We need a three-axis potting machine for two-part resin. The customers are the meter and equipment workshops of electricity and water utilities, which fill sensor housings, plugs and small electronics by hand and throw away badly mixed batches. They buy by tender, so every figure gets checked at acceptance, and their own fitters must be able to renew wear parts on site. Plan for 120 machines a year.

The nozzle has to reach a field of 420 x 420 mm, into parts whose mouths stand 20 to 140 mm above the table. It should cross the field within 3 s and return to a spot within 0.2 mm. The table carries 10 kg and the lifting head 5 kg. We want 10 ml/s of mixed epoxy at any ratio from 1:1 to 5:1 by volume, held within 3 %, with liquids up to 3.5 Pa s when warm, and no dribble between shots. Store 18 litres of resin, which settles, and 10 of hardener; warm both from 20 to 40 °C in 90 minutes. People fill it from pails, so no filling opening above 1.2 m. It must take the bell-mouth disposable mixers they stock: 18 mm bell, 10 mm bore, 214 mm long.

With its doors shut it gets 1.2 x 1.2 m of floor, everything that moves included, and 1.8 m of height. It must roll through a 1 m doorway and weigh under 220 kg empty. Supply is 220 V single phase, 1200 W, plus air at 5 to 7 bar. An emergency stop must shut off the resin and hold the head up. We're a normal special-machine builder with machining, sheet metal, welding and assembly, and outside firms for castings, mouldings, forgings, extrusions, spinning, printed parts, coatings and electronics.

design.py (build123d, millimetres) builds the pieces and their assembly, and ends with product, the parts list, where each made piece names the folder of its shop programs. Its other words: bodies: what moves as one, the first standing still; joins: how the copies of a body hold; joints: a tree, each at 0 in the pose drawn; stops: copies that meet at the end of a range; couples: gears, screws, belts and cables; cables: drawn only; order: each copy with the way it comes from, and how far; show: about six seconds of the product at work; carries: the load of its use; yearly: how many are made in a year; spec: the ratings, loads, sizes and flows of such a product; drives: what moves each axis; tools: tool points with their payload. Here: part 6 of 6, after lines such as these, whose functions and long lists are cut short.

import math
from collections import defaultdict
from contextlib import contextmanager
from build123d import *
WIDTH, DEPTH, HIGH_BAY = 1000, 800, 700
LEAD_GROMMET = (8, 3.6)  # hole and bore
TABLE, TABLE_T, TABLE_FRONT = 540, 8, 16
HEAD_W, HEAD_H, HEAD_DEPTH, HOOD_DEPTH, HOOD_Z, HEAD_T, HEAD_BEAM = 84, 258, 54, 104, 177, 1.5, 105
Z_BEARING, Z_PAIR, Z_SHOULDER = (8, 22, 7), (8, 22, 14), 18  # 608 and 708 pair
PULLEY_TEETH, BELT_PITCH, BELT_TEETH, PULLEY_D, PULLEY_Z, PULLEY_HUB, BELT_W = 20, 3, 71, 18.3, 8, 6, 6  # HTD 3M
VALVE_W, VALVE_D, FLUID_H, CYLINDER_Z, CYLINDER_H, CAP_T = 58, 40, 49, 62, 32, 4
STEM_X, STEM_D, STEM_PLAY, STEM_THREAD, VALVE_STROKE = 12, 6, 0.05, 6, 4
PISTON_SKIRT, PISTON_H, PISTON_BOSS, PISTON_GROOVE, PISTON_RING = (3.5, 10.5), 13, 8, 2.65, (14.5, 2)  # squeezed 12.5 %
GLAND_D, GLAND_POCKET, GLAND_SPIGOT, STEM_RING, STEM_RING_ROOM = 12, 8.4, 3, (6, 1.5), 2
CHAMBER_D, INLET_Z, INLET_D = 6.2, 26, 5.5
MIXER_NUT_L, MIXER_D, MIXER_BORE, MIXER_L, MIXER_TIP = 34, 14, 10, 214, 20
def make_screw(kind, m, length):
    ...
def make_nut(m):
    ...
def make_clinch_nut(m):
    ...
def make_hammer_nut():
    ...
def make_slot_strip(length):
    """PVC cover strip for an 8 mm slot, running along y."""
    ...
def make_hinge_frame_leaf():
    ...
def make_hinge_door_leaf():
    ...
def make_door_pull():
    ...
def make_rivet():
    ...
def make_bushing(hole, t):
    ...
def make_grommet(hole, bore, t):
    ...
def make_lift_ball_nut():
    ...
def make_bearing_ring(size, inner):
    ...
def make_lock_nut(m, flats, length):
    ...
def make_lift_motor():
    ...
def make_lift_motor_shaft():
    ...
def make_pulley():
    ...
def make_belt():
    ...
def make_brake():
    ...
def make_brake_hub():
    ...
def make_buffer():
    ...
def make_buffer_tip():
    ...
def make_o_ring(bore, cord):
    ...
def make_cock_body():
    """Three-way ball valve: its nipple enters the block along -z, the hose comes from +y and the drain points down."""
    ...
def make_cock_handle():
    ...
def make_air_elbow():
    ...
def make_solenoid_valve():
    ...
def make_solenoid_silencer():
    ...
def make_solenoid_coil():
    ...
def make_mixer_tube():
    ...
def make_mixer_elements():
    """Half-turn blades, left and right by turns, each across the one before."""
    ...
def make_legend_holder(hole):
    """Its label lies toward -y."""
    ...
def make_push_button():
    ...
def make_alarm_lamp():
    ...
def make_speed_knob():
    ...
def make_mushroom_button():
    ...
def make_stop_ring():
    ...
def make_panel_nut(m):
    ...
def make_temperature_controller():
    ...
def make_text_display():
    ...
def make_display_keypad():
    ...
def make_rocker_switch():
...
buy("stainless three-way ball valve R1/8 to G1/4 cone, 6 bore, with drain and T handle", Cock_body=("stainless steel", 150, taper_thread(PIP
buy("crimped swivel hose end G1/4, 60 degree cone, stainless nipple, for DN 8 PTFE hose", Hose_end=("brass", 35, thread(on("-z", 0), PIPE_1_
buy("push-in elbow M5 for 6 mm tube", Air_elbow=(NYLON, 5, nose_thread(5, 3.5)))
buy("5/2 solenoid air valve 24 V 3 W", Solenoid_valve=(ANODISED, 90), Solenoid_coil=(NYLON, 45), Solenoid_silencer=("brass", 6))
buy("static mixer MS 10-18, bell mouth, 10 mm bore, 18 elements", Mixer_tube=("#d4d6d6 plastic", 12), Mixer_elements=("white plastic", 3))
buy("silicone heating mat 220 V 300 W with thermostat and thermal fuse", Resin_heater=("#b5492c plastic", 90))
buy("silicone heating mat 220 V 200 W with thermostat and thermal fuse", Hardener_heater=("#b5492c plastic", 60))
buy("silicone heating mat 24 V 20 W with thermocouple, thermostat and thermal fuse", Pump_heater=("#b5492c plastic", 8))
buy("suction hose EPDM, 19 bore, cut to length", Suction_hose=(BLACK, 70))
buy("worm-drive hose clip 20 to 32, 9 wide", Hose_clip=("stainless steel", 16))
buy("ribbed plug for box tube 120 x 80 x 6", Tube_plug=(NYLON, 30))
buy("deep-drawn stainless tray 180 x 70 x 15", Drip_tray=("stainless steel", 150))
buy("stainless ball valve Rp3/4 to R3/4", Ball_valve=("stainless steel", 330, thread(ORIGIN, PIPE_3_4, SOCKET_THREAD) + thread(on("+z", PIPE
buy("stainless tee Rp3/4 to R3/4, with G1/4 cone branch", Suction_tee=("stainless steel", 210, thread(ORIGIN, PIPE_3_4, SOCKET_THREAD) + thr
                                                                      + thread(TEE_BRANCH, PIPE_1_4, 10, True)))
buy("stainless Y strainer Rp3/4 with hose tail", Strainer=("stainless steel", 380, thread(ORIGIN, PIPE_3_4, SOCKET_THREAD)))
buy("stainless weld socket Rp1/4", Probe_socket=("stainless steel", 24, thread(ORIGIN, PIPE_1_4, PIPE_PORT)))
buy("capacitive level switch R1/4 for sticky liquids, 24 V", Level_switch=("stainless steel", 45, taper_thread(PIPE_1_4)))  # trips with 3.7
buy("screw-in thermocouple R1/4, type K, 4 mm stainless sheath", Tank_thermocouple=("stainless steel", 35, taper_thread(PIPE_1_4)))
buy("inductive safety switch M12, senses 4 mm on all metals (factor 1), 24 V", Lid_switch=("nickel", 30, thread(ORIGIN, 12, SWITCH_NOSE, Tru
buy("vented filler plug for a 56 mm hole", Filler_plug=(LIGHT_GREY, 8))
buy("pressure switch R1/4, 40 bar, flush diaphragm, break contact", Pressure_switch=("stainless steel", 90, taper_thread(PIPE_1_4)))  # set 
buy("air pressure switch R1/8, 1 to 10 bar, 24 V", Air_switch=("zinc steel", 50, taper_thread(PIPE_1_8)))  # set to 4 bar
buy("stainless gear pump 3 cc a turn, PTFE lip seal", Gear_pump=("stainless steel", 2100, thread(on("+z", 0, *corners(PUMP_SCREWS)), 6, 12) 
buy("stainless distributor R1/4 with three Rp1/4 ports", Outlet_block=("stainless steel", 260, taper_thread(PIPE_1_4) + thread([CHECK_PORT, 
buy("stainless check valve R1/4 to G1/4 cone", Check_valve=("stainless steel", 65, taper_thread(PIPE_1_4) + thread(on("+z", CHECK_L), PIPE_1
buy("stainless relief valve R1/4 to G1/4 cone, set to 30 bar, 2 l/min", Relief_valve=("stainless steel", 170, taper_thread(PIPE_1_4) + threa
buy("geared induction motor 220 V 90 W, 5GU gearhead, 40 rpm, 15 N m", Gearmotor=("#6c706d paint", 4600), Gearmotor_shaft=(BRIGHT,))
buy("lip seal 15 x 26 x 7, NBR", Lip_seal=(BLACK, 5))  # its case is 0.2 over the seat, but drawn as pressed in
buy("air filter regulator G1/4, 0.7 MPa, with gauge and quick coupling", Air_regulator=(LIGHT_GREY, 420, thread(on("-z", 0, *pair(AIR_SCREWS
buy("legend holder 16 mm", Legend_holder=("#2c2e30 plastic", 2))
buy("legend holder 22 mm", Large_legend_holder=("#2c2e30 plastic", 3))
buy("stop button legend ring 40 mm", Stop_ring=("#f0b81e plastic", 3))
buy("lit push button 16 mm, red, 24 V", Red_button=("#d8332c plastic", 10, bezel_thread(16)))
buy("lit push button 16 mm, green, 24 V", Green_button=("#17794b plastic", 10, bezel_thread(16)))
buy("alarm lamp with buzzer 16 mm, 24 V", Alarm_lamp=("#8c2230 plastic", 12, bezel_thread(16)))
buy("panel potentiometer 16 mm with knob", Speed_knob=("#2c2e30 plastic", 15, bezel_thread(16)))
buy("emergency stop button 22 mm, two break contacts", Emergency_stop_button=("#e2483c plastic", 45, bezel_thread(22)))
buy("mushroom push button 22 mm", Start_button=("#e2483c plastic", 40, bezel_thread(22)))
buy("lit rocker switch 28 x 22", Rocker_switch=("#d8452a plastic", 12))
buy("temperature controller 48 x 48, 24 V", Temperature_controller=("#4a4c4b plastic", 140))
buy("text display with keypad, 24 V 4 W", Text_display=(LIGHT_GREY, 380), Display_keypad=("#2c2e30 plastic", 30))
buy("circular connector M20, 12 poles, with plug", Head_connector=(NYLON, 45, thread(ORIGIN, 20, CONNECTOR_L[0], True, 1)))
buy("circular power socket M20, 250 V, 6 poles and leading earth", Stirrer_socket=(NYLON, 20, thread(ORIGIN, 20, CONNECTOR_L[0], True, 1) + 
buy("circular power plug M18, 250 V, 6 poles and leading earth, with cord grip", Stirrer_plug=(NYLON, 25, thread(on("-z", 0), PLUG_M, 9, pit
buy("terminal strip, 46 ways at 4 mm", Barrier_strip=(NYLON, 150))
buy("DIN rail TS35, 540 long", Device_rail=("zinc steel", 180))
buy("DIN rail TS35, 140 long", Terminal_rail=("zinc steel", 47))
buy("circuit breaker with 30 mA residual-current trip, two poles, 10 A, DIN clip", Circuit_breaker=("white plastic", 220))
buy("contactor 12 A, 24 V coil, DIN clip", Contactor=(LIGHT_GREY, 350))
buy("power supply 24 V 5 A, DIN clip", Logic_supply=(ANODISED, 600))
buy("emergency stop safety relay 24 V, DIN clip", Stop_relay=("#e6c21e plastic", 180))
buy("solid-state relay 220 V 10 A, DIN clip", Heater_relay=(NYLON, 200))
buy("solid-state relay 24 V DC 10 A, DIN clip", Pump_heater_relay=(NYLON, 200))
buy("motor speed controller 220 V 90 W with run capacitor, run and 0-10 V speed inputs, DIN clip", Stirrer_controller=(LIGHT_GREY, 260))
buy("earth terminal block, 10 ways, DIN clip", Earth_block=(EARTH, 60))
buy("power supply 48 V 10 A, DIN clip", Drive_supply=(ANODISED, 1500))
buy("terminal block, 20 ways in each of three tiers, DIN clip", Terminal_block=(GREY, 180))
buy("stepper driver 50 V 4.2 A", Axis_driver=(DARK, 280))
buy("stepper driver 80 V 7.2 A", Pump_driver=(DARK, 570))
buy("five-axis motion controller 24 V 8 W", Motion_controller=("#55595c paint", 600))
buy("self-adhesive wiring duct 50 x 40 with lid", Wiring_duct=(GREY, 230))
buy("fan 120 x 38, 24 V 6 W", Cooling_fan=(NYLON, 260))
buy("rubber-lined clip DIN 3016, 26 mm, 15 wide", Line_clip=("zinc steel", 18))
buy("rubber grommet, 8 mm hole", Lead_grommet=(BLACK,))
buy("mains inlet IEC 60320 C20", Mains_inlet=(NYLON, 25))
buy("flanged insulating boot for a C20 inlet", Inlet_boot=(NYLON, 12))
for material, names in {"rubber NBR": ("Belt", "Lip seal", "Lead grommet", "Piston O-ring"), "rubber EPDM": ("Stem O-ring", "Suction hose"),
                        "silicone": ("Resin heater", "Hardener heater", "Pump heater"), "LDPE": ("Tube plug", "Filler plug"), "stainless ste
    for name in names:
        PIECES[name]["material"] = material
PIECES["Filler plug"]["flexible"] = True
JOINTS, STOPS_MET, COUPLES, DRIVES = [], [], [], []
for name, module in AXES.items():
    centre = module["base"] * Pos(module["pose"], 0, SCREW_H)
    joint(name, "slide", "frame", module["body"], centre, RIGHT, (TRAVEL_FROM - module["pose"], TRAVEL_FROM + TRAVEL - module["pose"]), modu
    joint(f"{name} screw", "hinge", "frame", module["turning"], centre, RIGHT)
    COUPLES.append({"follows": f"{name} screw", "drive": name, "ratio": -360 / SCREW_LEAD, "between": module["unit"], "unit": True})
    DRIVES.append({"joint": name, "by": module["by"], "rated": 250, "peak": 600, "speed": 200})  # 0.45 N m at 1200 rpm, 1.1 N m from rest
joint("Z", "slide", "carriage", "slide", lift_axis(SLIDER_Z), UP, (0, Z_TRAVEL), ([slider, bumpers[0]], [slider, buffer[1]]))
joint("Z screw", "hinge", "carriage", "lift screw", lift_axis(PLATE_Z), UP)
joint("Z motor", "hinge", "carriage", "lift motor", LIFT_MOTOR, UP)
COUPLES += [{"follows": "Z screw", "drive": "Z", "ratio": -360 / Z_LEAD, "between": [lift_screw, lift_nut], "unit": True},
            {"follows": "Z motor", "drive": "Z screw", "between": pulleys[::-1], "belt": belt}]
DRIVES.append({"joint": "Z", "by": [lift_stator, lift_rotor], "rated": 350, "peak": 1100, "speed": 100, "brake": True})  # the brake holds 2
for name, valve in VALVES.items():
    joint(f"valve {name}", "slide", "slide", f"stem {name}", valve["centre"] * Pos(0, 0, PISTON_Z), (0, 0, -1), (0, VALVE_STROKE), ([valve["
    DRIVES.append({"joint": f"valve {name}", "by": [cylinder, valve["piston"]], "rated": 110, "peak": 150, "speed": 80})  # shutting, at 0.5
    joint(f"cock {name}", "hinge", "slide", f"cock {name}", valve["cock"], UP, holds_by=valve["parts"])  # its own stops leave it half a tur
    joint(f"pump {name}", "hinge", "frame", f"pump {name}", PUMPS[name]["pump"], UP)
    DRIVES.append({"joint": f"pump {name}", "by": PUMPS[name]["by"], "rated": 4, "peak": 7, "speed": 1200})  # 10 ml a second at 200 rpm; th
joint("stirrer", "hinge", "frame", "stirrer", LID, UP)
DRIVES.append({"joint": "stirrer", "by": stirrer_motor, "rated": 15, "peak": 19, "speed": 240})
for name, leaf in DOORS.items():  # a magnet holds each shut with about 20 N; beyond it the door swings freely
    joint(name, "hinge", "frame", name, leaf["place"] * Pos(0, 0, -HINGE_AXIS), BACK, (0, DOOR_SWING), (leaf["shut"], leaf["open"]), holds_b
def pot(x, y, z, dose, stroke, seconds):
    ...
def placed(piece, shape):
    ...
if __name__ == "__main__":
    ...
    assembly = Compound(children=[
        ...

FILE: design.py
        *placed("Lift ball nut", make_lift_ball_nut()),  # Lift ball nut
        *placed("Brake", make_brake()),  # Brake
        *placed("Brake hub", make_brake_hub()),  # Brake hub
        *placed("Buffer", make_buffer()),  # Buffer
        *placed("Buffer tip", make_buffer_tip()),  # Buffer tip
        *placed("Lift bearing outer ring", make_bearing_ring(Z_PAIR, False)),  # Lift bearing outer ring
        *placed("Lift bearing inner ring", make_bearing_ring(Z_PAIR, True)),  # Lift bearing inner ring
        *placed("Lock nut M8", make_lock_nut(8, 13, PULLEY_Z - 1)),  # Lock nut M8
        *placed("Foot bearing outer ring", make_bearing_ring(Z_BEARING, False)),  # Foot bearing outer ring
        *placed("Foot bearing inner ring", make_bearing_ring(Z_BEARING, True)),  # Foot bearing inner ring
        *placed("Lift motor", make_lift_motor()),  # Lift motor
        *placed("Lift motor shaft", make_lift_motor_shaft()),  # Lift motor shaft
        *placed("Pulley", make_pulley()),  # Pulley
        *placed("Belt", make_belt()),  # Belt
        *placed("Lead grommet", make_grommet(*LEAD_GROMMET, HEAD_T)),  # Lead grommet
        *placed("Head connector", make_head_connector()),  # Head connector
        *placed("Solenoid valve", make_solenoid_valve()),  # Solenoid valve
        *placed("Solenoid coil", make_solenoid_coil()),  # Solenoid coil
        *placed("Solenoid silencer", make_solenoid_silencer()),  # Solenoid silencer
        *placed("Stem O-ring", make_o_ring(*STEM_RING)),  # Stem O-ring
        *placed("Piston O-ring", make_o_ring(*PISTON_RING)),  # Piston O-ring
        *placed("Air elbow", make_air_elbow()),  # Air elbow
        *placed("Cock body", make_cock_body()),  # Cock body
        *placed("Cock handle", make_cock_handle()),  # Cock handle
        *placed("Mixer tube", make_mixer_tube()),  # Mixer tube
        *placed("Mixer elements", make_mixer_elements()),  # Mixer elements
        *placed("Barrier strip", make_barrier_strip()),  # Barrier strip
        *placed("Temperature controller", make_temperature_controller()),  # Temperature controller
        *placed("Legend holder", make_legend_holder(16)),  # Legend holder
        *placed("Red button", make_push_button()),  # Red button
        *placed("Alarm lamp", make_alarm_lamp()),  # Alarm lamp
        *placed("Speed knob", make_speed_knob()),  # Speed knob
        *placed("Stop ring", make_stop_ring()),  # Stop ring
        *placed("Emergency stop button", make_mushroom_button()),  # Emergency stop button
        *placed("Green button", make_push_button()),  # Green button
        *placed("Large legend holder", make_legend_holder(22)),  # Large legend holder
        *placed("Start button", make_mushroom_button()),  # Start button
        *placed("Rocker switch", make_rocker_switch()),  # Rocker switch
        *placed("Text display", make_text_display()),  # Text display
        *placed("Display keypad", make_display_keypad()),  # Display keypad
        *placed("Door pull", make_door_pull()),  # Door pull
        *placed("Hinge door leaf", make_hinge_door_leaf()),  # Hinge door leaf
        *placed("Hinge frame leaf", make_hinge_frame_leaf()),  # Hinge frame leaf
        *placed("Rivet", make_rivet()),  # Rivet
        *placed("Bushing 24 for 3 mm", make_bushing(24, 3)),  # Bushing 24 for 3 mm
        *placed("Bushing 24 for 8 mm", make_bushing(24, 8)),  # Bushing 24 for 8 mm
        *placed("Bushing 44 for 1.2 mm", make_bushing(44, 1.2)),  # Bushing 44 for 1.2 mm
        *placed("Bushing 44 for 3 mm", make_bushing(44, 3)),  # Bushing 44 for 3 mm
        *placed("Button screw M3x6", make_screw("Button", 3, 6)),  # Button screw M3x6
        *placed("Button screw M3x10", make_screw("Button", 3, 10)),  # Button screw M3x10
        *placed("Button screw M4x6", make_screw("Button", 4, 6)),  # Button screw M4x6
        *placed("Button screw M4x8", make_screw("Button", 4, 8)),  # Button screw M4x8
        *placed("Button screw M4x10", make_screw("Button", 4, 10)),  # Button screw M4x10
        *placed("Button screw M4x16", make_screw("Button", 4, 16)),  # Button screw M4x16
        *placed("Button screw M6x10, thread lock", make_screw("Button", 6, 10)),  # Button screw M6x10, thread lock
        *placed("Button screw M6x12, thread lock", make_screw("Button", 6, 12)),  # Button screw M6x12, thread lock
        *placed("Button screw M6x16", make_screw("Button", 6, 16)),  # Button screw M6x16
        *placed("Button screw M8x16", make_screw("Button", 8, 16)),  # Button screw M8x16
        *placed("Cap screw M2.5x10", make_screw("Cap", 2.5, 10)),  # Cap screw M2.5x10
        *placed("Cap screw M3x6", make_screw("Cap", 3, 6)),  # Cap screw M3x6
        *placed("Cap screw M3x10", make_screw("Cap", 3, 10)),  # Cap screw M3x10
        *placed("Cap screw M3x22", make_screw("Cap", 3, 22)),  # Cap screw M3x22
        *placed("Cap screw M3x25", make_screw("Cap", 3, 25)),  # Cap screw M3x25
        *placed("Cap screw M4x8", make_screw("Cap", 4, 8)),  # Cap screw M4x8
        *placed("Cap screw M4x10", make_screw("Cap", 4, 10)),  # Cap screw M4x10
        *placed("Cap screw M4x12", make_screw("Cap", 4, 12)),  # Cap screw M4x12
        *placed("Cap screw M4x16", make_screw("Cap", 4, 16)),  # Cap screw M4x16
        *placed("Cap screw M4x45", make_screw("Cap", 4, 45)),  # Cap screw M4x45
        *placed("Cap screw M5x12", make_screw("Cap", 5, 12)),  # Cap screw M5x12
        *placed("Cap screw M5x16", make_screw("Cap", 5, 16)),  # Cap screw M5x16
        *placed("Cap screw M5x20", make_screw("Cap", 5, 20)),  # Cap screw M5x20
        *placed("Cap screw M5x40", make_screw("Cap", 5, 40)),  # Cap screw M5x40
        *placed("Cap screw M6x16", make_screw("Cap", 6, 16)),  # Cap screw M6x16
        *placed("Cap screw M6x40", make_screw("Cap", 6, 40)),  # Cap screw M6x40
        *placed("Cap screw M6x90", make_screw("Cap", 6, 90)),  # Cap screw M6x90
        *placed("Cap screw M8x20", make_screw("Cap", 8, 20)),  # Cap screw M8x20
        *placed("Clinch nut M3", make_clinch_nut(3)),  # Clinch nut M3
        *placed("Clinch nut M4", make_clinch_nut(4)),  # Clinch nut M4
        *placed("Clinch nut M6", make_clinch_nut(6)),  # Clinch nut M6
        *placed("Countersunk screw M3x10", make_screw("Countersunk", 3, 10)),  # Countersunk screw M3x10
        *placed("Countersunk screw M4x12", make_screw("Countersunk", 4, 12)),  # Countersunk screw M4x12
        *placed("Countersunk screw M5x16", make_screw("Countersunk", 5, 16)),  # Countersunk screw M5x16
        *placed("Countersunk screw M6x12", make_screw("Countersunk", 6, 12)),  # Countersunk screw M6x12
        *placed("Countersunk screw M6x16", make_screw("Countersunk", 6, 16)),  # Countersunk screw M6x16
        *placed("Countersunk screw M8x30", make_screw("Countersunk", 8, 30)),  # Countersunk screw M8x30
        *placed("Hammer nut", make_hammer_nut()),  # Hammer nut
        *placed("Nut M3", make_nut(3)),  # Nut M3
        *placed("Nut M4", make_nut(4)),  # Nut M4
        *placed("Nut M6", make_nut(6)),  # Nut M6
        *placed("Nut M16", make_nut(16)),  # Nut M16
        *placed("Panel nut M12", make_panel_nut(12)),  # Panel nut M12
        *placed("Panel nut M16", make_panel_nut(16)),  # Panel nut M16
        *placed("Panel nut M20", make_panel_nut(20)),  # Panel nut M20
        *placed("Panel nut M22", make_panel_nut(22)),  # Panel nut M22
        *placed("Set screw M3x6, thread lock", make_screw("Set", 3, 6)),  # Set screw M3x6, thread lock
        *placed("Set screw M6x8, thread lock", make_screw("Set", 6, 8)),  # Set screw M6x8, thread lock
        *placed("Slot strip 90 mm", make_slot_strip(90)),  # Slot strip 90 mm
        *placed("Slot strip 102 mm", make_slot_strip(102)),  # Slot strip 102 mm
        *placed("Slot strip 130 mm", make_slot_strip(130)),  # Slot strip 130 mm
        *placed("Slot strip 252 mm", make_slot_strip(252)),  # Slot strip 252 mm
        *placed("Slot strip 260 mm", make_slot_strip(260)),  # Slot strip 260 mm
        *placed("Slot strip 327 mm", make_slot_strip(327)),  # Slot strip 327 mm
        *placed("Slot strip 352 mm", make_slot_strip(352)),  # Slot strip 352 mm
        *placed("Slot strip 447 mm", make_slot_strip(447)),  # Slot strip 447 mm
        *placed("Slot strip 552 mm", make_slot_strip(552)),  # Slot strip 552 mm
        *placed("Slot strip 620 mm", make_slot_strip(620)),  # Slot strip 620 mm
        *placed("Slot strip 668 mm", make_slot_strip(668)),  # Slot strip 668 mm
        *placed("Slot strip 708 mm", make_slot_strip(708)),  # Slot strip 708 mm
        *placed("Slot strip 720 mm", make_slot_strip(720)),  # Slot strip 720 mm
        *placed("Slot strip 920 mm", make_slot_strip(920)),  # Slot strip 920 mm
    ])

product = {
    "name": "Three-axis two-part resin potting machine (Cartesian dispensing robot)",
    "yearly": 120,
    "pieces": PIECES,
    "bodies": {"frame": [], **{body: copies for body, copies in BODIES.items() if body != "frame"}},
    "joins": JOINS,

    "joints": JOINTS,
    "stops": STOPS_MET,
    "couples": COUPLES,
    "drives": DRIVES,
    "tools": [{"on": "Mixer tube-1", "at": point(MIXER, 0, 0, -MIXER_L), "payload_kg": 5}, {"on": "Table-1", "at": point(TABLE_AT, 0, 0, TABLE_T), "payload_kg": 10}],
    # 220 V 10 A: inlet (its plug is the disconnector), breaker; from there the 24 V supply, and through the contactor the 48 V supply, both tank heaters' relays
    # and the stirrer controller, which feeds the gearmotor through the socket in the low deck.
    # 48 V 10 A: X, Y and Z drivers (2.8 A, 6 mm motor cables; Z through the head's multicore) and both pump drivers (5.6 A, 6 mm cables).
    # 24 V 5 A, about 4 A drawn: motion controller, stop relay, fan, display, temperature controllers and lamps; through the stop relay the interface
    # board; through the contactor's third pole the pump heaters' relay.
    # Interface board: outputs for solenoid valve and Z brake, inputs for the three home switches and the lift screw's turn sensor; Z's go through the terminals
    # and the head's multicore, where the turn sensor shares the home switch's supply and takes the twelfth pole. The controller drops the brake's output when the
    # sensor's changes don't match Z's steps, and lets only one tank heat while the drives run.
    # Level switches, air switch and console buttons: terminals, then the controller's inputs. Low level lights that tank's alarm lamp and blocks its heater;
    # low air blocks the pumps. Thermocouples (one in each tank's liquid, one in pump A's mat for both pumps): barrier strip, then their controllers.
    # Stirrer: the stir button latches a controller output, which reaches the stirrer controller's run input through the terminals and the lid switch; the speed
    # knob goes by the same cable to its 0-10 V input. A stop or a lifted lid drops the latch, so it never starts by itself.
    # Stop circuit: stop button, rocker (on and off) and both pressure switches lie in series on the stop relay, which the start button resets. It cuts drives,
    # stirrer, heaters and the board: the brake falls in, and air under the pistons shuts the valve. A cock turned to its drain lets a hose's pressure off.
    # Earth: inlet, left panel, earth block; from there both supplies, backplate, frame, partition, pump floor, the low deck with its tanks, and the stirrer's socket, whose
    # leading pin earths gearmotor and lid through the cord. Console and doors carry no mains.
    "cables": CABLES,
    "order": STEPS[0],
    "show": [pot(-150, 110, 70, 0, 0, 1), pot(-150, 110, 0, 0.1, VALVE_STROKE, 0.8), pot(110, 110, 0, 1, VALVE_STROKE, 1.4), pot(110, 370, 0, 2, VALVE_STROKE, 1.4),
             pot(-150, 370, 0, 3, VALVE_STROKE, 1.4), pot(-150, 300, 70, 3, 0, 0.8), pot(0, 0, 0, 3, 0, 1.6)],
    "carries": [{"on": ["Table-1"], "newtons": 100}],
    # A feed line takes about 5 bar for each Pa s at 10 ml a second, so the full rate holds to 4 Pa s, as for warmed potting resin
    "spec": {"size": [WIDTH, DEPTH, None], "grams": 180000,
             "volts": 220, "watts": 1200, "hot": {"Resin heater-1": 70, "Hardener heater-1": 70, "Pump heater-1": 50, "Pump heater-2": 50},
             "flows": [{"of": {"A": "epoxy resin", "B": "amine hardener"}[name], "bar": 25, "in": point(VALVE, s * (VALVE_W / 2 - 4), 0, INLET_Z), "out": point(MIXER, 0, 0, 1 - MIXER_L),
                        "open": {f"valve {name}": VALVE_STROKE}, "shut": {f"valve {name}": 0}} for name, s in SIDES.items()]},
}
